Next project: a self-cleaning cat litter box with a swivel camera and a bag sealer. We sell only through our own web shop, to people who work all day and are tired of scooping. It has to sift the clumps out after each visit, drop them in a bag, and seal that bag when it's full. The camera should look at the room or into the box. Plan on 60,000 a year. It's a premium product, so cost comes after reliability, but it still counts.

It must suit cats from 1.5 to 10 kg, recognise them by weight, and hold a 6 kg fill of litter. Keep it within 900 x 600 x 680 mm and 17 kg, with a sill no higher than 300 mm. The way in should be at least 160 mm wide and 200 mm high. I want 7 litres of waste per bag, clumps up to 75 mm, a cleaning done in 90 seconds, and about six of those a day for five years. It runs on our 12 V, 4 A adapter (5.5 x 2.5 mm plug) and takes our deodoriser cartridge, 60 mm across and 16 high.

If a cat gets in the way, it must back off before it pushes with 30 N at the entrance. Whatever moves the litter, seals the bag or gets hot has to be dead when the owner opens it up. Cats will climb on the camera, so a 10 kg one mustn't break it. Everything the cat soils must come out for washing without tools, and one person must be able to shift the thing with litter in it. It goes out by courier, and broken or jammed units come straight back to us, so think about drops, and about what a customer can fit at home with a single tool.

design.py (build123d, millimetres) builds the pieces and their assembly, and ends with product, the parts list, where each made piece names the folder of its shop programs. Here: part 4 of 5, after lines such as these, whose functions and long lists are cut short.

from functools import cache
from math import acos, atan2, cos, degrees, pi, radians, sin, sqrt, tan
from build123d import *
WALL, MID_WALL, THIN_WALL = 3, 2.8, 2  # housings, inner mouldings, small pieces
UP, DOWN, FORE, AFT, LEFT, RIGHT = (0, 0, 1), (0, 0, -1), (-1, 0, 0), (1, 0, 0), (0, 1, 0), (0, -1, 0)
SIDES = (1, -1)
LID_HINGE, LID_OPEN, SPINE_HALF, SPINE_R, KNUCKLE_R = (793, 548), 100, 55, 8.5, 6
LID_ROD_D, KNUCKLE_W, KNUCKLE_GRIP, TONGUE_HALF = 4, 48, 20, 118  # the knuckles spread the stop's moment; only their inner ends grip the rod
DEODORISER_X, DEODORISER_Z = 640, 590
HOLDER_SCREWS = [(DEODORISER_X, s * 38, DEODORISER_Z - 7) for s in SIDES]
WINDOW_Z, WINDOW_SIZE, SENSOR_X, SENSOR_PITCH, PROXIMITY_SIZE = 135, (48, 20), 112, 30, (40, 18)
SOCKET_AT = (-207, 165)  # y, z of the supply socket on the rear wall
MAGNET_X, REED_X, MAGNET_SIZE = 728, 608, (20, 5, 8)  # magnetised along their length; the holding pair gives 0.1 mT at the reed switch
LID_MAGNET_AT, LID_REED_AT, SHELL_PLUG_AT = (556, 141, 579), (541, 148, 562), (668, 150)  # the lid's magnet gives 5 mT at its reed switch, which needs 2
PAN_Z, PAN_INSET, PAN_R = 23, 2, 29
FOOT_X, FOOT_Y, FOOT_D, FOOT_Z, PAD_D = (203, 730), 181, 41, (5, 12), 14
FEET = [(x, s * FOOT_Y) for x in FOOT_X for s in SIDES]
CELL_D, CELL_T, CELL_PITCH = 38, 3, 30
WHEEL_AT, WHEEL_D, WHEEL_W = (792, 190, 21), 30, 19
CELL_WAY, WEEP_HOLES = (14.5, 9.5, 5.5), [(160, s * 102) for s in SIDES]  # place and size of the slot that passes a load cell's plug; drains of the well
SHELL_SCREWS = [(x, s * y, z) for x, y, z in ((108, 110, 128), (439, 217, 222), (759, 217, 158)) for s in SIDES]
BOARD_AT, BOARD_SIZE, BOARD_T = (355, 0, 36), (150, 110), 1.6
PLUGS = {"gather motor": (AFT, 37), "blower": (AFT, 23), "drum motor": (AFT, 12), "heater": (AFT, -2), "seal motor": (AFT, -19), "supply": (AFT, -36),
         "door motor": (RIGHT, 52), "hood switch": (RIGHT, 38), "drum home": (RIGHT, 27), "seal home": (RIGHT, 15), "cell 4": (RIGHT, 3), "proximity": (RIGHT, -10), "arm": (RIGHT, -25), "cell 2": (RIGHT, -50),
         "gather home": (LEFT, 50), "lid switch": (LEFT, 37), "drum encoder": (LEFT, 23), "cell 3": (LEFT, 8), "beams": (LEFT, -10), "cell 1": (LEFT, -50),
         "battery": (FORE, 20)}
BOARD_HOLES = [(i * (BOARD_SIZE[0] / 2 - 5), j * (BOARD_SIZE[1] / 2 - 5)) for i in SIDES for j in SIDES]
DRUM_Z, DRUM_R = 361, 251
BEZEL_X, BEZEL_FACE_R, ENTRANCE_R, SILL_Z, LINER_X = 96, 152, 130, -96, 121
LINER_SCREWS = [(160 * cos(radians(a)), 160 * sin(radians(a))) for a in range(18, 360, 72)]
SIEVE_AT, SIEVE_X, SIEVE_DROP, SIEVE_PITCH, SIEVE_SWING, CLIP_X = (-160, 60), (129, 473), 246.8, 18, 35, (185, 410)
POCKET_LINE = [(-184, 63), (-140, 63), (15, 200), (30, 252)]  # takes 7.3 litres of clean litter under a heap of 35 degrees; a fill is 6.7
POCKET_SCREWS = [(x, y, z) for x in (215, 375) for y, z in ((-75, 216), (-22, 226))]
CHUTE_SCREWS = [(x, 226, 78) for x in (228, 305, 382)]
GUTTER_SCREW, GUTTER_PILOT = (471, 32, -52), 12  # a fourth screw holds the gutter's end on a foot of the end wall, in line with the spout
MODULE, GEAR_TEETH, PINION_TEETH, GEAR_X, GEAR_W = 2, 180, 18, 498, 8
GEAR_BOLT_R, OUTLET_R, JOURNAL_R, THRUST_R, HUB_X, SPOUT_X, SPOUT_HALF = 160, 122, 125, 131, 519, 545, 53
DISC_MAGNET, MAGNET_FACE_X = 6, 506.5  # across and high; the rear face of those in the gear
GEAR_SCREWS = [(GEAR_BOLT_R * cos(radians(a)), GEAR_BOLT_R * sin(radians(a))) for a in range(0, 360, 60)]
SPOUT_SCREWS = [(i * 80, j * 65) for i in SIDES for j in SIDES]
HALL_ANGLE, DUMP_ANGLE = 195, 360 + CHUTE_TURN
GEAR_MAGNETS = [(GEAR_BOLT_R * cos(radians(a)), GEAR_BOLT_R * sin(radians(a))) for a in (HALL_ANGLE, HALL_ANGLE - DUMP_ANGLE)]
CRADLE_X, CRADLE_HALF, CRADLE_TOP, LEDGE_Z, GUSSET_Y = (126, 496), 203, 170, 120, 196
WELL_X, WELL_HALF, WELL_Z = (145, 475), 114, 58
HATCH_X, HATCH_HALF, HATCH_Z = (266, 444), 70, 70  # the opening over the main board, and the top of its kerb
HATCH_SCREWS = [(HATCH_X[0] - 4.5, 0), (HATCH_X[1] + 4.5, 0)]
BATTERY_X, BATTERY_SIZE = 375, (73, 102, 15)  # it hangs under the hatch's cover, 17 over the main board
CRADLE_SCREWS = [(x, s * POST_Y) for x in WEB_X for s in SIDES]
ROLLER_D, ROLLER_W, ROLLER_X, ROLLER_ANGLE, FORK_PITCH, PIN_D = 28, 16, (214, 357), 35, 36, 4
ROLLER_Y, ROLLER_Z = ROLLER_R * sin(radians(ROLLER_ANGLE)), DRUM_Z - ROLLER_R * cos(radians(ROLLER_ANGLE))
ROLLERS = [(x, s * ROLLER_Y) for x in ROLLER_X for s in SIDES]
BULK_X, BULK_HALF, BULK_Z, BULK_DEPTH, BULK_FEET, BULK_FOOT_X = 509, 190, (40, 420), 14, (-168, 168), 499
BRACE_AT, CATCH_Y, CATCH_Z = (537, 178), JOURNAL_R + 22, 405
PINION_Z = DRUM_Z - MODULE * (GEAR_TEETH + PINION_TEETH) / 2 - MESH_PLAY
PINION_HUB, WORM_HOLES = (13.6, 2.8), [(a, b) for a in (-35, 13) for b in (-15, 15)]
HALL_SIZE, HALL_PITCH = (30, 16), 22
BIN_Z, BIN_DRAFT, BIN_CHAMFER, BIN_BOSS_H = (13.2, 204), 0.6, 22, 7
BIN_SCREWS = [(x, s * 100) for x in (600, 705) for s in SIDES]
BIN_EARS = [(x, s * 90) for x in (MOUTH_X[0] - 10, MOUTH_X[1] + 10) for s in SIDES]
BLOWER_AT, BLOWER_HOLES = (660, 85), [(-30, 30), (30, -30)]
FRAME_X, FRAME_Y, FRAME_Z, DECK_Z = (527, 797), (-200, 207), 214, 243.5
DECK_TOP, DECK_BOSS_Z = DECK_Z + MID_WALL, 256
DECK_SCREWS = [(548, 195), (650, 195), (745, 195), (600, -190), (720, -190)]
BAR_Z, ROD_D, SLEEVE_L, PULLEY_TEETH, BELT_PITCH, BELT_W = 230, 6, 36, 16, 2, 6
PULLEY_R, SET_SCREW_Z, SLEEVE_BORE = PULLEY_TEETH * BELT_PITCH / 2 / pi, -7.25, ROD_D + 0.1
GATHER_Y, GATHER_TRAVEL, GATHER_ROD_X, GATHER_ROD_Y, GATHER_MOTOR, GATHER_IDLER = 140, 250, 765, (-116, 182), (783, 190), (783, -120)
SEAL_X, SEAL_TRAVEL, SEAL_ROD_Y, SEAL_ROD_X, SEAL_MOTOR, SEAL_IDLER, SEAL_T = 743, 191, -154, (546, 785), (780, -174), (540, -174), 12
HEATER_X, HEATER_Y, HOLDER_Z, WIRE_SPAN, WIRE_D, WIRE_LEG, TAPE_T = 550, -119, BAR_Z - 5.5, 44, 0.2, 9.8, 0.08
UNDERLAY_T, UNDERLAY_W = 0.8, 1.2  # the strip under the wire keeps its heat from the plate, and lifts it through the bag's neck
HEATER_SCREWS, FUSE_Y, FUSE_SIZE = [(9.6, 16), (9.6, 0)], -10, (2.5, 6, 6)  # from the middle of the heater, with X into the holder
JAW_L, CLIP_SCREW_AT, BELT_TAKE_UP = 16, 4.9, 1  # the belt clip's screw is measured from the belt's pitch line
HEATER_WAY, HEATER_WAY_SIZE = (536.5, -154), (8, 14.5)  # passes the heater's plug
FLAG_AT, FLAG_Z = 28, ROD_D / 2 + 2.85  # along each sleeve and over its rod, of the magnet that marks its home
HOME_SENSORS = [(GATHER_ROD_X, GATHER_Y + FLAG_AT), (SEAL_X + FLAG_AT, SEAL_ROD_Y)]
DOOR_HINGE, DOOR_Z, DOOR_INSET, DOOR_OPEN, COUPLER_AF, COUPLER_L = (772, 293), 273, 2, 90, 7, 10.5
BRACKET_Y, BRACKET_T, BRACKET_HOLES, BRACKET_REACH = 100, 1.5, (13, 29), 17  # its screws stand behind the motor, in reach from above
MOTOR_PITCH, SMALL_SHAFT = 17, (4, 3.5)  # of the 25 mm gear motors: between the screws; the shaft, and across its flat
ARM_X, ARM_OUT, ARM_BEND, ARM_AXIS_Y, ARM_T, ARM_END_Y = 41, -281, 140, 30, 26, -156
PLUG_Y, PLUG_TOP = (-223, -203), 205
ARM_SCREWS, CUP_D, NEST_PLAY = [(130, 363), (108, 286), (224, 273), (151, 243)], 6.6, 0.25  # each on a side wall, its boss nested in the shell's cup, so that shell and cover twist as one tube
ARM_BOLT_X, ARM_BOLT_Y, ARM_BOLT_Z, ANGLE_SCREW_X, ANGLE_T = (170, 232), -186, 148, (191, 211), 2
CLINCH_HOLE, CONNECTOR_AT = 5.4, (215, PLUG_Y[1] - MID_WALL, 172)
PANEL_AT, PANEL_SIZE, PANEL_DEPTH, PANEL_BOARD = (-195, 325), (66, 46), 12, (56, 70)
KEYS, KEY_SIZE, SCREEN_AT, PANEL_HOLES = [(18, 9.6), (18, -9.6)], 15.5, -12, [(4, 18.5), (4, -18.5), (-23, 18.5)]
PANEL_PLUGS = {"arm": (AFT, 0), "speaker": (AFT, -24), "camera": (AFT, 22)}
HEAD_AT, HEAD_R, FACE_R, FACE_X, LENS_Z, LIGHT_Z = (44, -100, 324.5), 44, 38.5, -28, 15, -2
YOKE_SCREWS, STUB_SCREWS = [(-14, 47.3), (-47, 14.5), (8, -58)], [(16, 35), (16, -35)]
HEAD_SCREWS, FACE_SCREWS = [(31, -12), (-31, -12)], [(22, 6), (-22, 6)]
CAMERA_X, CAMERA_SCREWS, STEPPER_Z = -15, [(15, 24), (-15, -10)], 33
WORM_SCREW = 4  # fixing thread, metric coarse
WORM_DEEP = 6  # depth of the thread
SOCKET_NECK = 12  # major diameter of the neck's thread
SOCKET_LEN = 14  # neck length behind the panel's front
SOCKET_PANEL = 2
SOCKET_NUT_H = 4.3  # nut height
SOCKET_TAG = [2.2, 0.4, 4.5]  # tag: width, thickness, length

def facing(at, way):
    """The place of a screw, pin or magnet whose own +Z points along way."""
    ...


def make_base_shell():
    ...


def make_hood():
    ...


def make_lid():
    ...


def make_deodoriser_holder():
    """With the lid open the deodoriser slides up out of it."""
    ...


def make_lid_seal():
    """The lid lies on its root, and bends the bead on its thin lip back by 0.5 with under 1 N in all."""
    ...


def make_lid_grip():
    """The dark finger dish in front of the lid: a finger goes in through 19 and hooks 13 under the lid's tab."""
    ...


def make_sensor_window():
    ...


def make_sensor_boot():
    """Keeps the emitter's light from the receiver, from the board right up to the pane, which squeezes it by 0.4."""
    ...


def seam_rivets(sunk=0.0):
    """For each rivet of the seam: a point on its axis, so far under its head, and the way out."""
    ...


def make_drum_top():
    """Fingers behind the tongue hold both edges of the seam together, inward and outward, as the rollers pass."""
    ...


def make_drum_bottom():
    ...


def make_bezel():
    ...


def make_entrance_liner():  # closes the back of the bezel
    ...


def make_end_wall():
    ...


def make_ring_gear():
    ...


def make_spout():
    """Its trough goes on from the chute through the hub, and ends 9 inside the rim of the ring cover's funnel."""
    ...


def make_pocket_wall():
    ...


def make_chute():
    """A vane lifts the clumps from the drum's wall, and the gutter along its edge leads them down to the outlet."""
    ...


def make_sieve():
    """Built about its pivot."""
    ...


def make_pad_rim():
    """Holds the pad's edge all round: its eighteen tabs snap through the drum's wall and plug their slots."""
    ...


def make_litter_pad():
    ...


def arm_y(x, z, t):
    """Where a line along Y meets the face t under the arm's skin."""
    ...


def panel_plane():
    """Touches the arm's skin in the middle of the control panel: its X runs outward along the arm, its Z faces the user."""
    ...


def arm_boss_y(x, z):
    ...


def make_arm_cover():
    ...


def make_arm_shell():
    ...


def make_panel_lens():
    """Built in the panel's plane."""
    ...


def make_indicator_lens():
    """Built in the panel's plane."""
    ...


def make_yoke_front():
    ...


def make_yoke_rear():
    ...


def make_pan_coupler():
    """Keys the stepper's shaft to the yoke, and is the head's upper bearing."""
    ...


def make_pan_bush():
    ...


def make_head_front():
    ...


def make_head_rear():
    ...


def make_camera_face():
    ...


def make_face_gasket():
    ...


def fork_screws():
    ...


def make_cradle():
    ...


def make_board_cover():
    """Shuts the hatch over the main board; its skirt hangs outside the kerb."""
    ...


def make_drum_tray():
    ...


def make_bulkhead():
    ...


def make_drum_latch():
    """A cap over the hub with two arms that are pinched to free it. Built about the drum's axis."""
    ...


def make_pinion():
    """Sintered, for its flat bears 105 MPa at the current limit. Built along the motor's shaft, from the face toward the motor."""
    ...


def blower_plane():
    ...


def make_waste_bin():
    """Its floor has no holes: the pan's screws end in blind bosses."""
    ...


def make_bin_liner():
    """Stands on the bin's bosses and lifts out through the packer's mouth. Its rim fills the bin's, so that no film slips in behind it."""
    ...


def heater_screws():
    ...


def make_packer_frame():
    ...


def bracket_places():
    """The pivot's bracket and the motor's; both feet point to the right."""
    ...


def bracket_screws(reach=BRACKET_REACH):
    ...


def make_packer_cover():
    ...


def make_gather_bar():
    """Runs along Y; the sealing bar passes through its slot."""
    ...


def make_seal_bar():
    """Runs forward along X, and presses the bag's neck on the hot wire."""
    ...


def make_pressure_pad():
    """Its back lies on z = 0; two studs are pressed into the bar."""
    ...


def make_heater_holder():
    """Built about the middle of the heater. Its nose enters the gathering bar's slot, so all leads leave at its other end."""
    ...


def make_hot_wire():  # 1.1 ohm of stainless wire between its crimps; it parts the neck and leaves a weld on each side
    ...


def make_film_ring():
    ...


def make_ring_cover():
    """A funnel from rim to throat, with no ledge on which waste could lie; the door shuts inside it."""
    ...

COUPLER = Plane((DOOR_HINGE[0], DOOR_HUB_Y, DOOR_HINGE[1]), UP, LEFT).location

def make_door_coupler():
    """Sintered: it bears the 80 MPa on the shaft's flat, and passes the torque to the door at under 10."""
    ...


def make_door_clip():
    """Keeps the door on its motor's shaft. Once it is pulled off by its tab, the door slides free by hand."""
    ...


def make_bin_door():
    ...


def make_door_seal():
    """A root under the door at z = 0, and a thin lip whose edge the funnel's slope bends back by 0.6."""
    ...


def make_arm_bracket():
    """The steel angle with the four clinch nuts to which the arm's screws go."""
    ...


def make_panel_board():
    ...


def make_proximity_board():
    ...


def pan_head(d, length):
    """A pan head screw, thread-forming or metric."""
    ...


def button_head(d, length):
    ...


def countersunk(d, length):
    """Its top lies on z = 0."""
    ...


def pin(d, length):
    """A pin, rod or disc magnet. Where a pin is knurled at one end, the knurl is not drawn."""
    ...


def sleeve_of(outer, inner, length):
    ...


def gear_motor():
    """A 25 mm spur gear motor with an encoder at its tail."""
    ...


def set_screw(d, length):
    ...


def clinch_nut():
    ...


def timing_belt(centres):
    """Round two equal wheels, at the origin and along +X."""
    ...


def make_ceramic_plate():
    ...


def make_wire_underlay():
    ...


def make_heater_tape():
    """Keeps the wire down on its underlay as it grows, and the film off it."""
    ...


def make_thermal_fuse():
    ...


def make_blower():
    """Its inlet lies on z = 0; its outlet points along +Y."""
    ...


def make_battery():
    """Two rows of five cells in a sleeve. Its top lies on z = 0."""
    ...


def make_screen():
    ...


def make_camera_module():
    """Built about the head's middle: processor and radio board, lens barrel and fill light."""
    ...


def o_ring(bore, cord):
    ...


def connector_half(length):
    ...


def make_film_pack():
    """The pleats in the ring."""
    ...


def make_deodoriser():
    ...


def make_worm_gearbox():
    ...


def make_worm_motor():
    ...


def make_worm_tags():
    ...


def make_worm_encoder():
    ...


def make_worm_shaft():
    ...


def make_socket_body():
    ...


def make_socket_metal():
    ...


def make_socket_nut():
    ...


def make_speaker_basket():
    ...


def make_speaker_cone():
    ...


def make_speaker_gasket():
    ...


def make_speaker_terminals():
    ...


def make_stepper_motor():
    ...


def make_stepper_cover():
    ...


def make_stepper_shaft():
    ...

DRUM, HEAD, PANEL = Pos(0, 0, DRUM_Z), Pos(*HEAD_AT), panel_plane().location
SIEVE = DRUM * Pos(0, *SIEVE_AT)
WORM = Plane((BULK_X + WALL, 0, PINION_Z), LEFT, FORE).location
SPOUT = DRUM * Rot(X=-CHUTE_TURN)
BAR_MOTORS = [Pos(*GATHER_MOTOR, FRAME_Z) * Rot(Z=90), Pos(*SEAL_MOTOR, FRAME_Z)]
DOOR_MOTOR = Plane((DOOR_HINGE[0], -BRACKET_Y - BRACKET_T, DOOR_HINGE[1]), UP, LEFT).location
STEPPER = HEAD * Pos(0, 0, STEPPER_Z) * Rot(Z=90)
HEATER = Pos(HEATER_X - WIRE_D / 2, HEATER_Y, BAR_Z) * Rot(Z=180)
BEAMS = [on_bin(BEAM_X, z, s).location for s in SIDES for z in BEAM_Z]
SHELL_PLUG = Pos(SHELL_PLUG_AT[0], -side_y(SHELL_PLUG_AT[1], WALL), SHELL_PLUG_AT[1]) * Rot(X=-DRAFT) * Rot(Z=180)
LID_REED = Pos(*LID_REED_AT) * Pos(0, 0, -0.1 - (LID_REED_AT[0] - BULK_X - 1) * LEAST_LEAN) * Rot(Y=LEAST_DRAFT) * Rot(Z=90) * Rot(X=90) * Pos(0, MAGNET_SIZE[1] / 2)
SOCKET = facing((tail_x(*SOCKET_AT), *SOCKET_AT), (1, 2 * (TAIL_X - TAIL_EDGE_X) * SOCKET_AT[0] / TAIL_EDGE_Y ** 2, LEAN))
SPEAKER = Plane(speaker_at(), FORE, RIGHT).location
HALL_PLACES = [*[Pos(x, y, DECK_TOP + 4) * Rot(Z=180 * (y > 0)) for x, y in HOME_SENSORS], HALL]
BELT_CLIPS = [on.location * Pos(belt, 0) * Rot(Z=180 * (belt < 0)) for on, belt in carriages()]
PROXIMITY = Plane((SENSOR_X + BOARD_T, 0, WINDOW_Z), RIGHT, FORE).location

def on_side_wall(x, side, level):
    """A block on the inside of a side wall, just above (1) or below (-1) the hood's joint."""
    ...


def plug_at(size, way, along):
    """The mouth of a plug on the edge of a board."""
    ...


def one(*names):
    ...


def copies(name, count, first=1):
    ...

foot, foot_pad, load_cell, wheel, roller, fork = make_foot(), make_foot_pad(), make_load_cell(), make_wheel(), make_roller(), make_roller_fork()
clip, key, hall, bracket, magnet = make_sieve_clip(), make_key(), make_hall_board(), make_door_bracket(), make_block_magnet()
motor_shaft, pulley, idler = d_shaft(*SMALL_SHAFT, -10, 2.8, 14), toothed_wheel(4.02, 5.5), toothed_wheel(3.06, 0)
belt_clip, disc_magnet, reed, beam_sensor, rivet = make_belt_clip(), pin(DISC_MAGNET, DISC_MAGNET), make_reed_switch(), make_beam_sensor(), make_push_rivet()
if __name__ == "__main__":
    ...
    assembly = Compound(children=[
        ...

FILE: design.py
        *[Pos(*BOARD_AT) * Pos(x, y, BOARD_T) * pan_head(2.9, 9.5) for x, y in BOARD_HOLES],  # Board screw
        Location() * make_waste_bin(),  # Waste bin-1
        *[facing((x, y, BIN_Z[0] - WALL), DOWN) * pan_head(3.5, 9.5) for x, y in BIN_SCREWS],  # Bin screw
        *[place * beam_sensor for place in BEAMS],  # Beam sensor
        Location() * make_bin_liner(),  # Bin liner-1
        blower_plane().location * make_blower(),  # Blower-1
        *[blower_plane().location * facing((u, v, -MID_WALL), DOWN) * pan_head(2.9, 13) for u, v in BLOWER_HOLES],  # Blower screw
        Location() * make_packer_frame(),  # Packer frame-1
        *[Pos(x, y, BIN_Z[1] + MID_WALL) * pan_head(2.9, 9.5) for x, y in BIN_EARS],  # Frame screw
        *[place * gear_motor() for place in BAR_MOTORS],  # Bar motor
        *[place * motor_shaft for place in BAR_MOTORS],  # Bar motor shaft
        *[place * Pos(s * MOTOR_PITCH / 2, 0, MID_WALL) * button_head(3, 6) for place in BAR_MOTORS for s in SIDES],  # Bar motor screw
        *[place * Pos(0, 0, BAR_Z - FRAME_Z) * pulley for place in BAR_MOTORS],  # Pulley
        *[place * facing((6.5, 0, BAR_Z - FRAME_Z + SET_SCREW_Z), AFT) * set_screw(3, 5) for place in BAR_MOTORS],  # Pulley screw
        *[Pos(x, y, BAR_Z) * idler for x, y in (GATHER_IDLER, SEAL_IDLER)],  # Idler
        *[Pos(x, y, FRAME_Z + MID_WALL) * pin(3, 24) for x, y in (GATHER_IDLER, SEAL_IDLER)],  # Idler pin
        Pos(*GATHER_IDLER, BAR_Z) * Rot(Z=90) * timing_belt(GATHER_MOTOR[1] - GATHER_IDLER[1]),  # Gather belt-1
        Pos(*SEAL_IDLER, BAR_Z) * timing_belt(SEAL_MOTOR[0] - SEAL_IDLER[0]),  # Seal belt-1
        facing((GATHER_ROD_X, GATHER_ROD_Y[0], BAR_Z), LEFT) * pin(ROD_D, GATHER_ROD_Y[1] - GATHER_ROD_Y[0]),  # Gather rod-1
        facing((SEAL_ROD_X[0], SEAL_ROD_Y, BAR_Z), AFT) * pin(ROD_D, SEAL_ROD_X[1] - SEAL_ROD_X[0]),  # Seal rod-1
        Location() * make_gather_bar(),  # Gather bar-1
        Location() * make_seal_bar(),  # Seal bar-1
        *[place * belt_clip for place in BELT_CLIPS],  # Belt clip
        *[place * Pos(CLIP_SCREW_AT, 0, JAW_L + WALL) * pan_head(2.2, 9.5) for place in BELT_CLIPS],  # Belt screw
        *[Pos(x, y, BAR_Z + FLAG_Z) * disc_magnet for x, y in HOME_SENSORS],  # Home magnet
        Plane((SEAL_X, HEATER_Y, BAR_Z), LEFT, FORE).location * make_pressure_pad(),  # Pressure pad-1
        HEATER * make_heater_holder(),  # Heater holder-1
        HEATER * Pos(WIRE_D / 2, 0) * make_ceramic_plate(),  # Ceramic plate-1
        HEATER * Pos(WIRE_D / 2, 0) * make_wire_underlay(),  # Wire underlay-1
        HEATER * Pos(-UNDERLAY_T, 0) * make_hot_wire(),  # Hot wire-1
        HEATER * make_heater_tape(),  # Heater tape-1
        HEATER * Pos(WIRE_D / 2 + 2, FUSE_Y, 0.7) * make_thermal_fuse(),  # Thermal fuse-1
        *[HEATER * facing((WIRE_D / 2 + 2, s * WIRE_SPAN / 2, 0), AFT) * sleeve_of(2.6, WIRE_D, 8) for s in SIDES],  # Crimp
        *[Pos(x, y, HOLDER_Z + WALL) * pan_head(2.9, 9.5) for x, y in heater_screws()],  # Heater screw
        Location() * make_packer_cover(),  # Packer cover-1
        *[Pos(x, y, DECK_TOP) * pan_head(2.9, 9.5) for x, y in DECK_SCREWS],  # Cover screw
        *[place * hall for place in HALL_PLACES],  # Hall board
        *[place * Pos(s * HALL_PITCH / 2, 0, BOARD_T) * pan_head(2.2, 6.5) for place in HALL_PLACES for s in SIDES],  # Hall screw
        *[place * bracket for place in bracket_places()],  # Door bracket
        *[Pos(x, y, DECK_BOSS_Z + BRACKET_T) * pan_head(2.9, 9.5) for x, y in bracket_screws()],  # Bracket screw
        DOOR_MOTOR * gear_motor(),  # Door motor-1
        DOOR_MOTOR * motor_shaft,  # Door motor shaft-1
        *[DOOR_MOTOR * Pos(s * MOTOR_PITCH / 2, 0, BRACKET_T) * button_head(3, 6) for s in SIDES],  # Door motor screw
        Location() * make_bin_door(),  # Bin door-1
        COUPLER * make_door_coupler(),  # Door coupler-1
        Location() * make_door_clip(),  # Door clip-1
        Pos(0, 0, DOOR_Z) * make_door_seal(),  # Door seal-1
        Location() * make_film_ring(),  # Film ring-1
        Location() * make_film_pack(),  # Film pack-1
        Location() * make_ring_cover(),  # Ring cover-1
        Location() * make_bulkhead(),  # Bulkhead-1

        *[Pos(x, y, z + WALL) * pan_head(3.5, 13) for x, y, z in [(BULK_FOOT_X, y, BULK_Z[0]) for y in BULK_FEET] + [(BRACE_AT[0], s * BRACE_AT[1], DECK_BOSS_Z) for s in SIDES]],  # Bulkhead screw
        WORM * make_worm_gearbox(),  # Drum gearbox-1
        WORM * make_worm_motor(),  # Drum motor-1
        WORM * make_worm_tags(),  # Drum motor tags-1
        WORM * make_worm_encoder(),  # Drum encoder-1
        WORM * make_worm_shaft(),  # Drum motor shaft-1
        *[WORM * Pos(a, b, WALL - 0.12) * countersunk(4, 8) for a, b in WORM_HOLES],  # Drum motor screw
        WORM * Pos(0, 0, BULK_X + WALL - GEAR_X - GEAR_W) * make_pinion(),  # Pinion-1
        Location() * make_cradle(),  # Cradle-1
        *[Pos(x, y, WELL_Z + WALL) * pan_head(3.5, 13) for x, y in CRADLE_SCREWS],  # Cradle screw
        Location() * make_board_cover(),  # Board cover-1
        Pos(BATTERY_X, 0, HATCH_Z) * make_battery(),  # Battery-1
        *[Pos(x, y, HATCH_Z + THIN_WALL) * pan_head(2.9, 9.5) for x, y in HATCH_SCREWS],  # Hatch screw
        Pos(sum(WELL_X) / 2, 0, WELL_Z + WALL) * make_drum_tray(),  # Drum tray-1
        *[Pos(x, y, LEDGE_Z) * fork for x, y in ROLLERS],  # Roller fork
        *[facing((x, y, ROLLER_Z), AFT) * roller for x, y in ROLLERS],  # Roller
        *[facing((x - 12, y, ROLLER_Z), AFT) * pin(PIN_D, 24) for x, y in ROLLERS],  # Roller pin
        *[Pos(x, y, LEDGE_Z + WALL) * pan_head(3.5, 13) for x, y in fork_screws()],  # Fork screw
        Location() * make_arm_bracket(),  # Arm bracket-1
        *[facing(at, way) * clinch_nut() for x in ARM_BOLT_X for at, way in (((x, PLUG_Y[1] - MID_WALL - ANGLE_T, ARM_BOLT_Z), RIGHT), ((x, ARM_BOLT_Y, LEDGE_Z), DOWN))],  # Arm nut
        *[Pos(x, ARM_BOLT_Y, LEDGE_Z + ANGLE_T) * pan_head(3.5, 9.5) for x in ANGLE_SCREW_X],  # Arm bracket screw
        Location() * make_base_shell(),  # Base shell-1
        *[facing((x, y, z - WALL), DOWN) * pan_head(3.5, 13) for x, y, z in SHELL_SCREWS],  # Shell screw
        Location() * make_sensor_window(),  # Sensor window-1
        Location() * make_sensor_boot(),  # Sensor boot-1
        PROXIMITY * make_proximity_board(),  # Proximity board-1
        *[PROXIMITY * facing((s * SENSOR_PITCH / 2, 0, 0), DOWN) * pan_head(2.2, 9.5) for s in SIDES],  # Proximity screw
        SOCKET * make_socket_body(),  # Supply socket-1
        SOCKET * make_socket_metal(),  # Socket contacts-1
        SOCKET * Pos(0, 0, SOCKET_PANEL - WALL) * make_socket_nut(),  # Socket nut-1
        *[on_side_wall(x, s, level) * magnet for x, s, level in ((MAGNET_X, 1, -1), (MAGNET_X, -1, -1), (MAGNET_X, 1, 1), (MAGNET_X, -1, 1), (REED_X, -1, 1))],  # Hood magnet
        on_side_wall(REED_X, -1, -1) * reed,  # Hood switch-1
        LID_REED * reed,  # Lid switch-1
        Pos(*LID_MAGNET_AT) * Rot(Z=90) * Rot(X=90) * Pos(0, -MAGNET_SIZE[1] / 2) * magnet,  # Lid magnet-1
        SHELL_PLUG * connector_half(14),  # Shell socket-1
        SHELL_PLUG * Pos(0, 0, -12) * connector_half(12),  # Shell plug-1
        Location() * make_hood(),  # Hood-1
        Location() * make_lid_grip(),  # Lid grip-1
        Location() * make_lid_seal(),  # Lid seal-1
        Location() * make_lid(),  # Lid-1
        facing((LID_HINGE[0], -75, LID_HINGE[1]), LEFT) * pin(LID_ROD_D, 150),  # Lid rod-1
        Location() * make_deodoriser_holder(),  # Deodoriser holder-1
        *[facing((x, y, z - THIN_WALL), DOWN) * pan_head(2.9, 9.5) for x, y, z in HOLDER_SCREWS],  # Holder screw
        Pos(DEODORISER_X, 0, DEODORISER_Z) * make_deodoriser(),  # Deodoriser-1
        DRUM * make_drum_top(),  # Drum top-1
        DRUM * make_drum_bottom(),  # Drum bottom-1
        *[DRUM * facing(at, way) * rivet for at, way in seam_rivets()],  # Seam rivet
        DRUM * make_bezel(),  # Bezel-1
        DRUM * make_entrance_liner(),  # Entrance liner-1
        *[DRUM * facing((LINER_X + MID_WALL, y, z), AFT) * pan_head(2.9, 9.5) for y, z in LINER_SCREWS],  # Liner screw
        DRUM * make_end_wall(),  # End wall-1
        DRUM * make_ring_gear(),  # Ring gear-1
        *[DRUM * facing((GEAR_X + WALL, y, z), AFT) * pan_head(3.5, 13) for y, z in GEAR_SCREWS],  # Gear screw
        *[DRUM * facing((MAGNET_FACE_X, y, z), FORE) * disc_magnet for y, z in GEAR_MAGNETS],  # Drum magnet
        SPOUT * make_spout(),  # Spout-1
        *[SPOUT * facing((HUB_X + WALL, y, z), AFT) * pan_head(2.9, 13) for y, z in SPOUT_SCREWS],  # Spout screw
        DRUM * make_pocket_wall(),  # Pocket wall-1
        *[DRUM * facing((x, y, z - MID_WALL), DOWN) * pan_head(2.9, 13) for x, y, z in POCKET_SCREWS],  # Pocket screw
        DRUM * make_chute(),  # Chute-1
        *[DRUM * facing((x, y, z - 3.5), DOWN) * pan_head(2.9, 13) for x, y, z in CHUTE_SCREWS],  # Chute screw
        DRUM * Pos(0, 0, -WALL) * facing(GUTTER_SCREW, DOWN) * pan_head(2.9, 13),  # Chute screw-4
        SIEVE * make_sieve(),  # Sieve-1
        *[SIEVE * Pos(x, 0) * clip for x in CLIP_X],  # Sieve clip
        *[SIEVE * facing((x, 16, POCKET_LINE[0][1] - SIEVE_AT[1] - THIN_WALL), DOWN) * pan_head(2.9, 9.5) for x in CLIP_X],  # Clip screw
        DRUM * make_pad_rim(),  # Pad rim-1
        DRUM * make_litter_pad(),  # Litter pad-1
        DRUM * make_drum_latch(),  # Drum latch-1
        Location() * make_arm_shell(),  # Arm shell-1
        Location() * make_arm_cover(),  # Arm cover-1
        *[facing((x, arm_boss_y(x, z) + MID_WALL, z), LEFT) * pan_head(2.9, 9.5) for x, z in ARM_SCREWS],  # Arm screw
        *[place * button_head(4, 8) for place in [facing((x, PLUG_Y[1], ARM_BOLT_Z), LEFT) for x in ARM_BOLT_X] + [Pos(x, ARM_BOLT_Y, LEDGE_Z + ANGLE_T + WALL) for x in ARM_BOLT_X]],  # Arm bolt
        Pos(*CONNECTOR_AT) * connector_half(14),  # Arm socket-1
        Pos(*CONNECTOR_AT) * Pos(0, 0, -12) * connector_half(12),  # Arm plug-1
        SPEAKER * make_speaker_basket(),  # Speaker-1
        SPEAKER * make_speaker_cone(),  # Speaker cone-1
        SPEAKER * make_speaker_gasket(),  # Speaker gasket-1
        SPEAKER * make_speaker_terminals(),  # Speaker terminals-1
        PANEL * make_panel_lens(),  # Panel lens-1
        PANEL * make_indicator_lens(),  # Indicator lens-1
        *[PANEL * Pos(u, v, -PANEL_DEPTH) * key for u, v in KEYS],  # Key
        PANEL * Pos(0, 0, -PANEL_DEPTH - BOARD_T) * make_panel_board(),  # Panel board-1
        PANEL * Pos(SCREEN_AT, 0, -PANEL_DEPTH) * make_screen(),  # Screen-1
        *[PANEL * facing((u, v, -PANEL_DEPTH - BOARD_T), DOWN) * pan_head(2.2, 6.5) for u, v in PANEL_HOLES],  # Panel screw
        HEAD * make_yoke_front(),  # Yoke front-1
        HEAD * make_yoke_rear(),  # Yoke rear-1
        *[HEAD * facing((2.5, y, z), AFT) * pan_head(2.2, 9.5) for y, z in YOKE_SCREWS],  # Yoke screw
        *[facing((HEAD_AT[0] + x, ARM_END_Y - MID_WALL, HEAD_AT[2] + z), RIGHT) * pan_head(2.9, 9.5) for x, z in STUB_SCREWS],  # Stub screw
        HEAD * make_pan_coupler(),  # Pan coupler-1
        HEAD * make_pan_bush(),  # Pan bush-1
        HEAD * make_head_front(),  # Head front-1
        HEAD * make_head_rear(),  # Head rear-1
        *[HEAD * facing((2.5, y, z), AFT) * pan_head(2.9, 13) for y, z in HEAD_SCREWS],  # Head screw
        HEAD * make_camera_face(),  # Camera face-1
        HEAD * facing((FACE_X - 0.15, 0, 0), AFT) * make_face_gasket(),  # Face gasket-1
        *[HEAD * facing((FACE_X + 1 + THIN_WALL, y, z), AFT) * pan_head(2.2, 6.5) for y, z in FACE_SCREWS],  # Face screw
        HEAD * make_camera_module(),  # Camera module-1
        HEAD * facing((FACE_X + 2.65, 0, LENS_Z), AFT) * o_ring(14, 1.5),  # Lens seal-1
        HEAD * facing((FACE_X + 2.65, 0, LIGHT_Z), AFT) * o_ring(9, 1.5),  # Light seal-1
        *[HEAD * facing((CAMERA_X + BOARD_T, y, z), AFT) * pan_head(2.2, 6.5) for y, z in CAMERA_SCREWS],  # Camera screw
        STEPPER * make_stepper_motor(),  # Pan motor-1
        STEPPER * make_stepper_cover(),  # Pan motor cover-1
        STEPPER * make_stepper_shaft(),  # Pan motor shaft-1
    ])

    WHITE, GREY, DARK, BLACK, BLUE, NATURAL = "#eceef5 plastic", "#c9cbd2 plastic", "#55575c plastic", "#141416 plastic", "#1f2a8c plastic", "#f1efe6 plastic"
    made = {
        ("ABS", WHITE): ["Pan", "Base shell", "Hood", "Lid", "Bezel", "Arm shell", "Arm cover", "Yoke front", "Yoke rear", "Head front", "Head rear"],
        ("ABS", GREY): ["Cradle", "Bulkhead", "Roller fork", "Drum latch", "Ring cover", "Bin door", "Foot", "Deodoriser holder"],
        ("ABS", BLACK): ["Lid grip"],
        ("ABS V0", GREY): ["Packer frame", "Packer cover", "Board cover"],
        ("PP", WHITE): ["Drum top", "Drum bottom", "End wall"],
        ("PP", GREY): ["Entrance liner", "Pocket wall", "Chute", "Waste bin", "Drum tray", "Bin liner", "Film ring", "Wheel"],
        ("PP", BLUE): ["Sieve", "Sieve clip"],
        ("acetal (POM)", NATURAL): ["Ring gear", "Spout", "Roller", "Pan coupler", "Pan bush", "Belt clip", "Door clip"],
        ("sintered steel", "blackened steel"): ["Pinion", "Door coupler"],
        ("PA6-GF30", DARK): ["Gather bar", "Seal bar"],
        ("PBT-GF30 V0", BLACK): ["Heater holder"],
        ("PC", BLACK): ["Camera face", "Panel lens"],
        ("PC", DARK): ["Sensor window"],
        ("PC", "#dfe8d0 plastic"): ["Indicator lens"],
        ("TPE", BLUE): ["Pad rim"],
        ("fabric", "dark grey fabric"): ["Litter pad"],
        ("silicone", "dark grey rubber"): ["Foot pad", "Key", "Pressure pad", "Face gasket"],
        ("silicone", "black rubber"): ["Sensor boot"],
        ("rubber EPDM", "grey rubber"): ["Lid seal", "Door seal"],
        ("galvanised steel DX51D", "zinc steel"): ["Door bracket", "Arm bracket"],
        ("stainless steel 304", "stainless steel"): ["Hot wire"],
        ("FR4", "green"): ["Main board", "Panel board", "Hall board", "Proximity board"],
    }
    standard = {
        "TAPPING 3.5x13": ["Bulkhead screw", "Cradle screw", "Fork screw", "Shell screw", "Gear screw"],
        "TAPPING 3.5x9.5": ["Arm bracket screw", "Bin screw"],
        "TAPPING 2.9x13": ["Blower screw", "Spout screw", "Pocket screw", "Chute screw", "Head screw"],
        "TAPPING 2.9x9.5": ["Cell screw", "Board screw", "Frame screw", "Heater screw", "Cover screw", "Bracket screw", "Liner screw", "Clip screw", "Arm screw", "Stub screw",
                            "Hatch screw", "Holder screw"],
        "TAPPING 2.2x9.5": ["Proximity screw", "Yoke screw", "Belt screw"],
        "TAPPING 2.2x6.5": ["Hall screw", "Panel screw", "Face screw", "Camera screw"],
        # The metric screws, apart from the arm's, have a locking patch.
        "ISO7380 M3x6": ["Foot screw", "Bar motor screw", "Door motor screw"],
        "ISO7380 M4x8": ["Arm bolt"], "ISO10642 M4x8": ["Drum motor screw"], "ISO4026 M3x5": ["Pulley screw"],
        "ISO2338 3x24": ["Idler pin"], "CLINCH M4": ["Arm nut"],
        "MAGNET 6x6": ["Drum magnet", "Home magnet"],  # each gives over 20 mT at its Hall switch, which needs 12
        "ORING 14x1.5": ["Lens seal"], "ORING 9x1.5": ["Light seal"],
    }

    def unit(name, material, finish, grams, **more):
        return {"bought": name, "material": material, "finish": finish, "grams": grams, **more}

    def tapped(d, pitch, places, depth):
        return [{"male": False, "d": d, "pitch": pitch, "from": [x, y, 0], "to": [x, y, depth]} for x, y in places]

    WORM_NAME, STEPPER_NAME = "worm gear motor 12 V 30 rpm, 1.8 N m, 58 x 40, shaft 8 mm, encoder", "small geared stepper 12 V, 1:64, can 28 mm, shaft 5 mm"
    BAR_NAME, DOOR_NAME = "gear motor 25 mm, 12 V, 75:1, 60 rpm, 0.25 N m, encoder", "gear motor 25 mm, 12 V, 300:1, 15 rpm, 0.5 N m, encoder"
    SPEAKER_NAME, SPEAKER_PARTS = "small loudspeaker 28 x 5, 8 ohm, 0.5 W", one("Speaker", "Speaker cone", "Speaker gasket", "Speaker terminals")
    SOCKET_NAME, FACE_HOLES = "DC barrel socket, panel 5.5 x 2.5, M12, 24 V 5 A", tapped(3, 0.5, [(s * MOTOR_PITCH / 2, 0) for s in SIDES], -6)
    pieces = {name: {"folder": name.lower().replace(" ", "_"), "material": material, "finish": finish} for (material, finish), names in made.items() for name in names}
    pieces |= {name: {"bought": size} for size, names in standard.items() for name in names}
    pieces |= {
        "Load cell": unit("planar load cell 50 kg, half bridge, 38 mm", "steel", "zinc steel", 23, threads=tapped(3, 0.5, [(0, 0)], CELL_T)),
        "Drum gearbox": unit(WORM_NAME, "zinc alloy", "zinc alloy", 230, threads=tapped(WORM_SCREW, 0.7, WORM_HOLES, -WORM_DEEP)), "Drum motor": unit(WORM_NAME, "nickel steel", "nickel", 160),
        "Drum motor tags": unit(WORM_NAME, "brass", "brass", 0.22), "Drum motor shaft": unit(WORM_NAME, "steel", "steel", 18.7), "Drum encoder": unit(WORM_NAME, "PA6", "black plastic", 3),
        "Bar motor": unit(BAR_NAME, "steel", "zinc steel", 98, threads=FACE_HOLES), "Bar motor shaft": unit(BAR_NAME, "steel", "steel", 2.3),
        "Door motor": unit(DOOR_NAME, "steel", "zinc steel", 102, threads=FACE_HOLES), "Door motor shaft": unit(DOOR_NAME, "steel", "steel", 2.3),
        "Pan motor": unit(STEPPER_NAME, "steel", "zinc steel", 38), "Pan motor cover": unit(STEPPER_NAME, "abs", "blue plastic", 1), "Pan motor shaft": unit(STEPPER_NAME, "steel", "steel", 2),
        "Pulley": unit("timing pulley GT2, 16 teeth, 6 mm belt, bore 4", "aluminium 6061", "aluminium", 3.5,
                       threads=[{"male": False, "d": 3, "pitch": 0.5, "from": [6.5, 0, SET_SCREW_Z], "to": [1.3, 0, SET_SCREW_Z]}]),
        "Idler": unit("idler pulley GT2, 16 teeth, 6 mm belt, bushed bore 3", "aluminium 6061", "aluminium", 2),
        "Gather belt": unit("timing belt round-tooth 2 mm, 6 wide, endless, 652 long, 326 teeth", "rubber", "black rubber", 4.7, flexible=True),
        "Seal belt": unit("timing belt round-tooth 2 mm, 6 wide, endless, 512 long, 256 teeth", "rubber", "black rubber", 3.7, flexible=True),
        "Gather rod": unit("ground shaft 6 h6 x 298", "stainless steel 420", "stainless steel", 65), "Seal rod": unit("ground shaft 6 h6 x 239", "stainless steel 420", "stainless steel", 52),
        **{name: unit(f"hinge pin 4 x {length}, one end knurled to 4.3", "stainless steel 303", "stainless steel", round(0.099 * length, 1)) for name, length in (("Wheel axle", 28), ("Roller pin", 24), ("Lid rod", 150))},
        **{name: unit("wire-to-wire connector, 5-way, keyed and latching, 3 A", "PA6", "black plastic", 1) for name in ("Arm socket", "Arm plug")},
        **{name: unit("wire-to-wire connector, 8-way, keyed and latching, 5 A", "PA6", "black plastic", 1.5) for name in ("Shell socket", "Shell plug")},
        "Ceramic plate": unit("alumina plate 52 x 10 x 2 with thermistor", "ceramic", "white", 3.9),
        "Thermal fuse": unit("thermal fuse, radial, 102 C, 5 A", "phenolic", "black plastic", 0.3),
        "Heater tape": unit("PTFE glass cloth tape 0.08, self-adhesive, 260 C", "glass cloth", "#b08a55 plastic", 0.08, flexible=True),
        "Wire underlay": unit("PTFE glass cloth strip 41 x 1.2 x 0.8, self-adhesive, 260 C", "glass cloth", "#b08a55 plastic", 0.08),
        "Beam sensor": unit("infrared through-beam sensor, one half of a pair, 3.3 V, analogue, in a push-in rubber case", "rubber", "black rubber", 1.5),
        "Seam rivet": unit("push rivet with expanding pin, for a 4 hole, grip 3 to 3.5", "PA6", WHITE, 0.15),
        "Crimp": unit("crimp sleeve 2.6 x 8, nickel-plated", "brass", "nickel", 0.3),
        "Blower": unit("blower fan 75 x 25, 12 V 12 W", "PBT", "black plastic", 85),
        "Battery": unit("NiMH battery pack 12 V 2 Ah, ten AA cells, 102 x 73 x 15, with lead", "nickel steel", "blue plastic", 280),
        "Film pack": unit("pleated refill of tubular polyethylene film, translucent, ten bags", "LDPE", "#3a3c42 plastic", 90),
        "Deodoriser": unit("deodoriser cartridge 60 x 16", "PP", "#8fb8a8 plastic", 40),
        "Supply socket": unit(SOCKET_NAME, "pa6, glass-filled", "black plastic", 2.01, threads=[{"male": True, "d": SOCKET_NECK, "pitch": 1, "from": [0, 0, -SOCKET_LEN], "to": [0, 0, 0]}]),
        "Socket contacts": unit(SOCKET_NAME, "brass, nickel-plated", "nickel", 0.55),
        "Socket nut": unit(SOCKET_NAME, "brass, nickel-plated", "nickel", 2.07, threads=[{"male": False, "d": SOCKET_NECK, "pitch": 1, "from": [0, 0, -SOCKET_PANEL - SOCKET_NUT_H], "to": [0, 0, -SOCKET_PANEL]}]),
        **{name: unit("block magnet 20 x 5 x 8, magnetised along its length", "neodymium", "nickel", 6) for name in ("Hood magnet", "Lid magnet")},
        **{name: unit("reed switch, normally open, 100 V 0.5 A, in a case 20 x 5 x 8", "PA6", "black plastic", 1.5) for name in ("Hood switch", "Lid switch")},
        "Speaker": unit(SPEAKER_NAME, "zinc steel", "zinc steel", 5.2), "Speaker cone": unit(SPEAKER_NAME, "polyester film", "black", 0.16, flexible=True),
        "Speaker gasket": unit(SPEAKER_NAME, "grey board", "grey", 0.08), "Speaker terminals": unit(SPEAKER_NAME, "epoxy board with solder pads", "green", 0.03),
        "Screen": unit("OLED display 0.96 inch, 3.3 V, I2C", "glass", "black", 3),
        "Camera module": unit("camera module 5 V 2 W, 1080p, 210 degree lens, Wi-Fi, fill light, microphone, stepper output", "FR4", "black", 28),
    }

    ROLLER_JOINTS, WHEEL_JOINTS = [f"roller {k}" for k in (1, 2, 3, 4)], ["left wheel", "right wheel"]
    bodies = {
        "frame": ["Pan-1"],
        "drum": [*one("Drum top", "Drum bottom", "Bezel", "Entrance liner", "End wall", "Ring gear", "Spout", "Pocket wall", "Chute", "Pad rim", "Litter pad"),
                 *copies("Seam rivet", 4), *copies("Liner screw", 5), *copies("Gear screw", 6), *copies("Drum magnet", 2), *copies("Spout screw", 4),
                 *copies("Pocket screw", 4), *copies("Chute screw", 4), *copies("Sieve clip", 2), *copies("Clip screw", 2)],
        "sieve": one("Sieve"), "pinion": one("Pinion", "Drum motor shaft"),
        "gather bar": one("Gather bar", "Home magnet", "Belt clip", "Belt screw"), "gather pulley": one("Pulley", "Pulley screw", "Bar motor shaft"), "gather idler": one("Idler"),
        "seal bar": ["Seal bar-1", "Pressure pad-1", "Home magnet-2", "Belt clip-2", "Belt screw-2"], "seal pulley": ["Pulley-2", "Pulley screw-2", "Bar motor shaft-2"], "seal idler": ["Idler-2"],
        "door": one("Bin door", "Door seal", "Door coupler", "Door clip", "Door motor shaft"), "lid": [*one("Lid", "Lid rod", "Lid magnet", "Deodoriser holder", "Deodoriser"), *copies("Holder screw", 2)],
        "camera": [*one("Head front", "Head rear", "Camera face", "Face gasket", "Camera module", "Lens seal", "Light seal", "Pan motor", "Pan motor cover"), *copies("Head screw", 2), *copies("Face screw", 2), *copies("Camera screw", 2)],
        **{name: [copy] for name, copy in zip(ROLLER_JOINTS + WHEEL_JOINTS, copies("Roller", 4) + copies("Wheel", 2))},
    }

    def each(a, b, count, how):
        return [[f"{a}-{k}", b if "-" in b else f"{b}-{k}", how] for k in range(1, count + 1)]

    joins = [
        *each("Foot pad", "Foot", 4, "press"), *each("Wheel axle", "Pan-1", 2, "press"), *each("Roller pin", "Roller fork", 4, "press"), *each("Arm nut", "Arm bracket-1", 4, "press"),
        *each("Idler pin", "Packer frame-1", 2, "press"), *each("Crimp", "Hot wire-1", 2, "crimp"), *each("Beam sensor", "Waste bin-1", 4, "snap"),
        *each("Seam rivet", "Drum bottom-1", 4, "snap"), *each("Seam rivet", "Drum top-1", 4, "snap"),
        *[[*one(a, b), "press"] for a, b in (("Pinion", "Drum motor shaft"), ("Door coupler", "Bin door"), ("Pressure pad", "Seal bar"), ("Lid rod", "Lid"))],
        *[[*one(a, b), "glue"] for a, b in (("Sensor window", "Base shell"), ("Hood switch", "Base shell"), ("Lid grip", "Hood"), ("Lid seal", "Hood"), ("Door seal", "Bin door"), ("Panel lens", "Arm cover"),
                                            ("Indicator lens", "Arm cover"), ("Speaker gasket", "Arm cover"), ("Ceramic plate", "Heater holder"), ("Home magnet", "Gather bar"), ("Arm socket", "Arm shell"),
                                            ("Shell socket", "Base shell"), ("Lid switch", "Bulkhead"), ("Lid magnet", "Lid"), ("Wire underlay", "Ceramic plate"), ("Heater tape", "Ceramic plate"), ("Thermal fuse", "Ceramic plate"), ("Battery", "Board cover"))],
        ["Home magnet-2", "Seal bar-1", "glue"], *[[copy, "Base shell-1" if k < 2 else "Hood-1", "glue"] for k, copy in enumerate(copies("Hood magnet", 5))],
        ["Hood magnet-1", "Hood magnet-3", "magnet"], ["Hood magnet-2", "Hood magnet-4", "magnet"],
        [*one("Litter pad", "Pad rim"), "glue"],  # the cloth's coating is heat-welded to the rim, with no stitch holes
        [*one("Screen", "Panel board"), "solder"], *[[*one(a, b), "snap"] for a, b in (("Drum latch", "Bulkhead"), ("Pad rim", "Drum bottom"), ("Door clip", "Bin door"))],
        *[[*one(a, b), "rests"] for a, b in (("Drum tray", "Cradle"), ("Bin liner", "Waste bin"), ("Film ring", "Packer cover"), ("Film pack", "Film ring"), ("Ring cover", "Packer cover"), ("Deodoriser", "Deodoriser holder"))],
    ]

    def hinge(name, moves, at, axis, on="frame", **more):
        return {"name": name, "type": "hinge", "on": on, "moves": moves, "at": list(at), "axis": list(axis), **more}

    joints = [
        hinge("drum", "drum", (BULK_X, 0, DRUM_Z), AFT, range=[-60, DUMP_ANGLE + 10]),  # it has no stop: the controller turns it round to dump, and back past home to level the litter
        hinge("pinion", "pinion", (GEAR_X, 0, PINION_Z), AFT),
        hinge("sieve", "sieve", (CLIP_X[0], SIEVE_AT[0], DRUM_Z + SIEVE_AT[1]), AFT, "drum", range=[0, SIEVE_SWING], holds_by="load"),  # its weight swings it as the drum turns
        {"name": "gather", "type": "slide", "on": "frame", "moves": "gather bar", "at": [GATHER_ROD_X, GATHER_Y, BAR_Z], "axis": list(RIGHT), "range": [0, GATHER_TRAVEL]},
        {"name": "seal", "type": "slide", "on": "frame", "moves": "seal bar", "at": [SEAL_X, SEAL_ROD_Y, BAR_Z], "axis": list(FORE), "range": [0, SEAL_TRAVEL]},
        *[hinge(name, name, (*at, BAR_Z), UP) for name, at in (("gather pulley", GATHER_MOTOR), ("gather idler", GATHER_IDLER), ("seal pulley", SEAL_MOTOR), ("seal idler", SEAL_IDLER))],
        hinge("door", "door", (DOOR_HINGE[0], 0, DOOR_HINGE[1]), LEFT, range=[0, DOOR_OPEN]),
        hinge("lid", "lid", (LID_HINGE[0], 0, LID_HINGE[1]), LEFT, range=[0, LID_OPEN], holds_by="hand"),  # pushed on past its stop with about 18 N, it tips the hood off its magnets
        hinge("pan", "camera", HEAD_AT, DOWN, range=[0, 180]),  # it homes against the yoke's stop
        *[hinge(name, name, (*at, ROLLER_Z), AFT) for name, at in zip(ROLLER_JOINTS, ROLLERS)],
        *[hinge(name, name, (WHEEL_AT[0], s * WHEEL_AT[1], WHEEL_AT[2]), LEFT) for name, s in zip(WHEEL_JOINTS, SIDES)],
    ]
    stops = [{"joint": joint, "at": at, "between": one(a, b)} for joint, at, a, b in (
        ("sieve", 0, "Sieve", "Litter pad"), ("sieve", SIEVE_SWING, "Sieve", "End wall"), ("lid", 0, "Lid", "Lid seal"), ("lid", LID_OPEN, "Lid", "Hood"),
        ("gather", 0, "Gather bar", "Packer frame"), ("gather", GATHER_TRAVEL, "Gather bar", "Packer frame"), ("seal", 0, "Seal bar", "Packer frame"), ("seal", SEAL_TRAVEL, "Seal bar", "Packer frame"))]
    couples = [
        {"follows": "pinion", "drive": "drum", "ratio": -GEAR_TEETH / PINION_TEETH, "between": one("Pinion", "Ring gear")},
        *[{"follows": name, "drive": "drum", "ratio": -2 * DRUM_R / ROLLER_D, "between": [copy, "Drum bottom-1"], "friction": True} for name, copy in zip(ROLLER_JOINTS, copies("Roller", 4))],
        # Each bar is a slide, fast to one run of its belt by the toothed clip
        *[couple for k, bar in ((1, "gather"), (2, "seal")) for couple in (
            {"follows": f"{bar} pulley", "drive": bar, "ratio": degrees(1 / PULLEY_R), "between": [f"Pulley-{k}", f"{bar.title()} bar-1"], "belt": f"{bar.title()} belt-1"},
            {"follows": f"{bar} idler", "drive": f"{bar} pulley", "between": [f"Idler-{k}", f"Pulley-{k}"], "belt": f"{bar.title()} belt-1"})],
    ]
    BAR_FORCE, BAR_SPEED = round(250 / PULLEY_R), PULLEY_TEETH * BELT_PITCH
    drives = [
        {"joint": "drum", "by": one("Drum gearbox", "Drum motor shaft"), "rated": 17, "peak": 26, "speed": 18, "brake": True},
        {"joint": "gather", "by": one("Bar motor", "Bar motor shaft"), "rated": BAR_FORCE, "peak": 2 * BAR_FORCE, "speed": BAR_SPEED},
        {"joint": "seal", "by": ["Bar motor-2", "Bar motor shaft-2"], "rated": BAR_FORCE, "peak": 2 * BAR_FORCE, "speed": BAR_SPEED},
        {"joint": "door", "by": one("Door motor", "Door motor shaft"), "rated": 0.45, "peak": 0.5, "speed": 45},  # the bridge's current limit sets the peak
        {"joint": "pan", "by": one("Pan motor shaft", "Pan motor"), "rated": 0.03, "peak": 0.04, "speed": 40},
    ]

    def put(names, way=UP, travel=30):
        return {"put": [name if name[0] == "@" or name[-1].isdigit() else f"{name}-1" for name in ([names] if isinstance(names, str) else names)], "from": [round(v, 4) for v in way], "travel": travel}

    def both(name, first=1):
        """One copy from each side."""
        return [put(f"{name}-{k}", way) for k, way in ((first, LEFT), (first + 1, RIGHT))]

    def group(name, first, *steps):
        return {"group": name, "steps": [{"put": put(first)["put"]}, *steps]}

    BEHIND_PANEL = tuple(-panel_plane().z_dir)
    order = [
        {"put": one("Pan")},
        put(copies("Load cell", 4), DOWN), put(copies("Cell screw", 8), DOWN), put(copies("Foot", 4), DOWN), put(copies("Foot screw", 4), DOWN), put(copies("Foot pad", 4), DOWN),
        put(copies("Wheel", 2), DOWN, 40), *both("Wheel axle"), put("Main board"), put(copies("Board screw", 4)),
        group("heater", "Ceramic plate", put("Wire underlay", AFT), put("Hot wire", AFT), put("Heater tape", AFT), put(copies("Crimp", 2), FORE), put("Heater holder", FORE), put("Thermal fuse")),
        group("bars", "Gather bar", put("Seal bar", RIGHT, 40), put("Gather rod", LEFT, 300), put("Seal rod", FORE, 50), put("Pressure pad", FORE, 10), put(copies("Home magnet", 2)),
              put(copies("Belt clip", 2)), put("Belt screw", LEFT, 12), put("Belt screw-2", AFT, 12)),
        group("door drive", "Door bracket-2", put(one("Door motor", "Door motor shaft"), RIGHT), put(copies("Door motor screw", 2), LEFT)),
        group("door", "Bin door", put("Door seal", DOWN), put("Door coupler", RIGHT), put("@door drive", RIGHT)),

        group("packer", "Waste bin", put("Blower", LEFT), put(copies("Blower screw", 2), tuple(-blower_plane().z_dir)), put(copies("Beam sensor", 2), LEFT), put(copies("Beam sensor", 2, 3), RIGHT), put("Bin liner", UP, 220),
              put("Packer frame"), put(copies("Frame screw", 4)), put(["Bar motor-1", "Bar motor shaft-1"], DOWN), put(["Bar motor-2", "Bar motor shaft-2"], DOWN), put(copies("Bar motor screw", 4)), put(copies("Pulley", 2)),
              put("Pulley screw", LEFT, 20), put("Pulley screw-2", AFT, 20), put(copies("Idler pin", 2)), put(copies("Idler", 2)), put("@heater"), put(copies("Heater screw", 2)), put("@bars"),
              {"put": one("Gather belt"), "in_place": "threaded"}, {"put": one("Seal belt"), "in_place": "threaded"},  # each is pressed edgewise in between its clip and the bar's cheek
              put("Packer cover"), put(copies("Cover screw", 5)), put(copies("Hall board", 2)), put(copies("Hall screw", 4)), put("Film ring"), put("Film pack"), put("Ring cover", UP, 40),
              put("@door", UP, 60), put("Door bracket", LEFT), put("Door clip", FORE), put(copies("Bracket screw", 4))),
        put("@packer", UP, 240), put(copies("Bin screw", 4), DOWN),
        group("drive", "Bulkhead", put(one("Drum gearbox", "Drum motor", "Drum motor tags", "Drum encoder", "Drum motor shaft"), AFT), put(copies("Drum motor screw", 4), FORE), put("Pinion", FORE),
              put("Hall board-3", AFT), put(copies("Hall screw", 2, 5), AFT), put("Lid switch")),
        {"put": ["@drive"], "path": [[-36, 0, 0], [0, 0, 300]]}, put(copies("Bulkhead screw", 4)),
        *[{"group": f"roller {k}", "steps": [{"put": [f"Roller fork-{k}"]}, put(f"Roller-{k}"), put(f"Roller pin-{k}", AFT)]} for k in (1, 2, 3, 4)],
        put("Cradle", UP, 200), put(copies("Cradle screw", 6)), *[put(f"@{name}", UP, 60) for name in ROLLER_JOINTS], put(copies("Fork screw", 8)),
        group("arm bracket", "Arm bracket", put(["Arm nut-1", "Arm nut-3"], RIGHT), put(["Arm nut-2", "Arm nut-4"], DOWN)),
        put("@arm bracket", UP, 60), put(copies("Arm bracket screw", 2)), group("hatch", "Board cover", put("Battery", DOWN)), put("@hatch", UP, 120), put(copies("Hatch screw", 2)), put("Drum tray", UP, 120),
        group("shell", "Base shell", put("Sensor window", AFT), put("Sensor boot", AFT), put("Proximity board", AFT), put(copies("Proximity screw", 2), AFT), put(["Hood magnet-2", "Hood switch-1"], LEFT), put("Hood magnet", RIGHT),
              put(one("Supply socket", "Socket contacts"), tuple(Plane(SOCKET).z_dir)), put("Socket nut", tuple(-Plane(SOCKET).z_dir), 20), put(["Shell socket", "Shell plug"], LEFT)),
        put("@shell", UP, 540), put(copies("Shell screw", 6), DOWN, 220),
        group("head rear", "Head rear", put(one("Pan motor", "Pan motor cover", "Pan motor shaft"), FORE, 40)),
        group("head", "Head front", put("Face gasket", FORE), put("Camera face", FORE), put(copies("Face screw", 2), AFT), put(["Lens seal", "Light seal"], AFT), put("Camera module", AFT, 45), put(copies("Camera screw", 2), AFT),
              put("@head rear", AFT, 50), put(copies("Head screw", 2), AFT, 40), put("Pan coupler"), put("Pan bush", DOWN),
              put("Yoke rear", AFT, 70), put("Yoke front", FORE, 70), put(copies("Yoke screw", 3), AFT)),
        group("panel", "Panel board", put("Screen", tuple(panel_plane().z_dir))),
        group("arm cover", "Arm cover", put(SPEAKER_PARTS, LEFT), put(["Panel lens", "Indicator lens"], BEHIND_PANEL), put(copies("Key", 2), BEHIND_PANEL), put("@panel", BEHIND_PANEL), put(copies("Panel screw", 3), BEHIND_PANEL)),
        group("arm", "Arm shell", put(["Arm socket", "Arm plug"], RIGHT), put("@head", LEFT), put(copies("Stub screw", 2), RIGHT), put("@arm cover", RIGHT, 60), put(copies("Arm screw", 4), LEFT)),
        put("@arm", UP, 110), put(copies("Arm bolt", 2), LEFT), put(copies("Arm bolt", 2, 3)),
        group("bezel", "Bezel", put("Entrance liner", AFT), put(copies("Liner screw", 5), AFT)),
        group("pocket", "Sieve", {"put": copies("Sieve clip", 2), "path": [[0, 0, -8], [0, 30, 0]]}, put("Pocket wall"), put(copies("Clip screw", 2), DOWN)),
        group("pad", "Pad rim", put("Litter pad", DOWN, 60)),
        group("drum bottom", "Drum bottom", put("@pad", UP, 200)),
        group("gear", "Ring gear", put(copies("Drum magnet", 2), FORE)),
        group("drum", "Drum top", put("@pocket", DOWN, 460), put(copies("Pocket screw", 4), DOWN, 60), put("Chute", DOWN, 260), put(copies("Chute screw", 3), DOWN),
              put("End wall", DOWN, 400), put("Chute screw-4", DOWN), put("@bezel", DOWN, 400), put("@drum bottom", DOWN, 260), *both("Seam rivet"), *both("Seam rivet", 3),
              put("@gear", AFT), put(copies("Gear screw", 6), AFT), put("Spout", AFT, 60), put(copies("Spout screw", 4), AFT)),
        put("@drum", UP, 460), {"put": one("Drum latch"), "path": [[0, 0, 62], [45, 0, 0], [0, 0, 150]]},
        group("lid", "Lid", put("Lid magnet", DOWN), put("Deodoriser holder", DOWN), put(copies("Holder screw", 2), DOWN), {"put": one("Deodoriser"), "path": [[0, 0, 1.2], [-70, 0, 0], [0, 0, -40]]}),
        group("hood", "Hood", put("Lid grip", DOWN), put("Lid seal"), put("@lid", UP, 40), put("Lid rod", LEFT, 160), put("Hood magnet-3", RIGHT), put(copies("Hood magnet", 2, 4), LEFT)),
        put("@hood", UP, 440),
    ]

    def cable(d, *corners, finish="black rubber", moving=0):
        """A cable along straights, with a bend at each corner; its last points may ride on the camera."""
        spots, through = [Vector(c) for c in corners], []
        for k, (a, b) in enumerate(zip(spots, spots[1:])):
            way, bend = (b - a).normalized(), min(4 * d, (b - a).length * (0.9 if k in (0, len(spots) - 2) else 0.49))
            through += [(a + way * bend * (k > 0), way), (b - way * bend * (k < len(spots) - 2), way)]
        return {"d": d, "finish": finish, "through": [["camera" if k >= len(through) - moving else "frame", [round(v, 2) for v in p], [round(v, 3) for v in way]] for k, (p, way) in enumerate(through)]}

    def pair(d, apart, *corners, **more):
        """Two cores side by side."""
        return [cable(d, *[Vector(c) + Vector(apart) * s for c in corners], finish=finish, **more) for s, finish in zip(SIDES, ("red rubber", "black rubber"))]

    def from_main(name, out=14, beside=0):
        """The mouth of a plug of the main board, and the end of the straight in front of it."""
        way, along = PLUGS[name]
        mouth_at = Vector(BOARD_AT) + Vector(*plug_at(BOARD_SIZE, way, along + beside), BOARD_T + 3)
        return mouth_at, mouth_at + Vector(way) * out

    def to_tower(name, y, x, z=56, beside=0):
        """From a plug along a lane at y, through the bulkhead, to a corner at x."""
        rear = PLUGS[name][0] == AFT
        start, end = from_main(name, 14 if rear else abs(y) - BOARD_SIZE[1] / 2, beside)
        return start, end, (WELL_X[1], y, end.Z + 3), (BULK_X - 7, y, z), (x, y, z)

    def at(place, *point):
        return (place * Pos(*point)).position

    def from_panel(name, out):
        way, along = PANEL_PLUGS[name]
        u, v = plug_at(PANEL_BOARD, way, along)
        return [at(PANEL, u + way[0] * k, v, -PANEL_DEPTH - BOARD_T - 2) for k in (-2, out)]

    def in_arm(t, *spots):
        return [(x, arm_y(x, z, t), z) for x, z in spots]

    def to_cell(k, z):
        x, y = FEET[k - 1]
        return [(x, y - CELL_WAY[0] * y / FOOT_Y, h) for h in (z, PAN_Z)]

    def in_heater(*spots):
        return [at(HEATER, *p) for p in spots]

    def heater_lead(k, *end):
        """Up through the packer's floor and into the holder's end."""
        x, y, z = HEATER_WAY[0], HEATER_WAY[1] + 2.4 * k, 88 + 2 * k
        return cable(1.4, *to_tower("heater", -36 - 2.4 * k, x, 74, -2.5 * k), (x, -60, z), (x, y, z), (x, y, BAR_Z + 1.5 - 1.6 * k), *in_heater(*end), finish="red rubber")

    def beside_bin(name, lane, x, z, y, *rest):
        """From a plug through the bulkhead, and on to a lane at y beside the bin."""
        return *to_tower(name, lane, x, z), (x, y, z), (rest[0][0], y, z), *rest

    def over_girder(x, y, z, out):
        return (x, y, z), (x, out, z)

    def shell_plug(u, w):
        return at(SHELL_PLUG, u, -4.5, w)

    # Rails: +12 V, 4 A from the adapter's socket through a 5 A fuse. +12 V SAFE from it through a switch transistor that the hood's and the lid's reed switches, in series, hold on:
    # with either open, drum, bars, wire and blower are dead. +5 V, 2 A from a step-down converter; +3.3 V, 0.3 A from a regulator. The controller runs one motor at a time.
    # Battery: a step-up converter charges it at 0.1 A while the motors rest. If the adapter fails in mid-turn, a switch-over chip puts it on +12 V, ahead of SAFE, through a 5 A fuse;
    # the controller then turns only the drum, to its home, and switches the battery off. It tests the battery under load before each turn. Cable "battery".
    # Drum motor: DRV8870 bridge on SAFE, limited to 2.2 A, cable "drum motor". Its home and dump magnets: Hall board, cable "drum home".
    # Against pinching, the controller reads the drum motor's current and its encoder (cable "drum encoder"), and backs off at 2.5 N m over the last turn's torque: 10 N at the skin, 20 N at the entrance.
    # Gather and seal motors: a DRV8870 each on SAFE, limited to 0.6 A, cables "gather motor" and "seal motor" with their encoders; Hall boards by "gather home" and "seal home".
    # Door motor: DRV8870 on +12 V, so that it opens for the bag while SAFE is off; limited to 0.2 A, which is 2.3 N at its edge; cable "door motor" with its encoder. Blower: low-side MOSFET on SAFE, 1 A, cable "blower".
    # Hot wire: a step-down converter on SAFE, 0 to 2.8 V, 2.4 A, two leads "heater", one of them through the thermal fuse, and a pair for the plate's thermistor. The controller measures the wire's volts and current,
    # and sets the converter so that for 40 s its resistance stays within 20% over cold, which is 220 C; the thermistor gives the cold temperature. The converter stops 20 ms after the controller's pulses do.
    # Load cells: four half bridges in a ring on an HX711, cables "cell 1" to "cell 4". Cat sensor: Proximity board, cable "proximity". Bag full, and bag missing: two infrared beams across the bin, cables "beams".
    # Stop: cables "hood switch" and "lid switch". The base shell's three leads (socket, hood switch, cat sensor) end in one connector on its right wall.
    # Panel board (screen, keys, indicator, amplifier for the speaker): +12 V, +5 V and a serial pair by cable "arm" and its connector in the arm's foot; they go on through the hollow pivot to the camera module, which drives the pan stepper, 12 V 0.12 A.
    # A cable of several cores is drawn as one, and the ties that hold the harness are not drawn.
    HALL_BACK, PLUG_X, WALL_Y = BOARD_T + 1.5, SHELL_PLUG_AT[0], shell_plug(0, 0).Y
    HOME_Z, LEG, CRIMP_END = DECK_TOP + 4 + HALL_BACK, WIRE_SPAN / 2, WIRE_D / 2 + 10
    cables = [
        cable(4, *beside_bin("supply", -56, 543, 66, -182, *over_girder(PLUG_X + 4, -182, 110, WALL_Y)), shell_plug(-4, -12)),
        cable(4, shell_plug(-4, 14), shell_plug(-4, 34), (690, -205, 184), (725, -203, SOCKET_AT[1]), (765, -203, SOCKET_AT[1]), at(SOCKET, 0, 0, -SOCKET_LEN - SOCKET_TAG[2])),
        *pair(1.2, (0.7, 0.7, 0), *beside_bin("hood switch", -68, 535, 56, -188, *over_girder(PLUG_X, -188, 104, WALL_Y)), shell_plug(0, -12)),
        *pair(1.2, (0.5, 0.5, 0), shell_plug(0, 14), shell_plug(0, 20), (PLUG_X - 14, WALL_Y + 4, 168), (REED_X + 16, WALL_Y, 156), (REED_X, WALL_Y - 2, 156), at(on_side_wall(REED_X, -1, -1), 0, 0, -MAGNET_SIZE[2] / 2)),
        cable(2.5, *beside_bin("proximity", -84, 529, 72, -176, *over_girder(PLUG_X - 4, -176, 116, WALL_Y)), shell_plug(4, -12)),
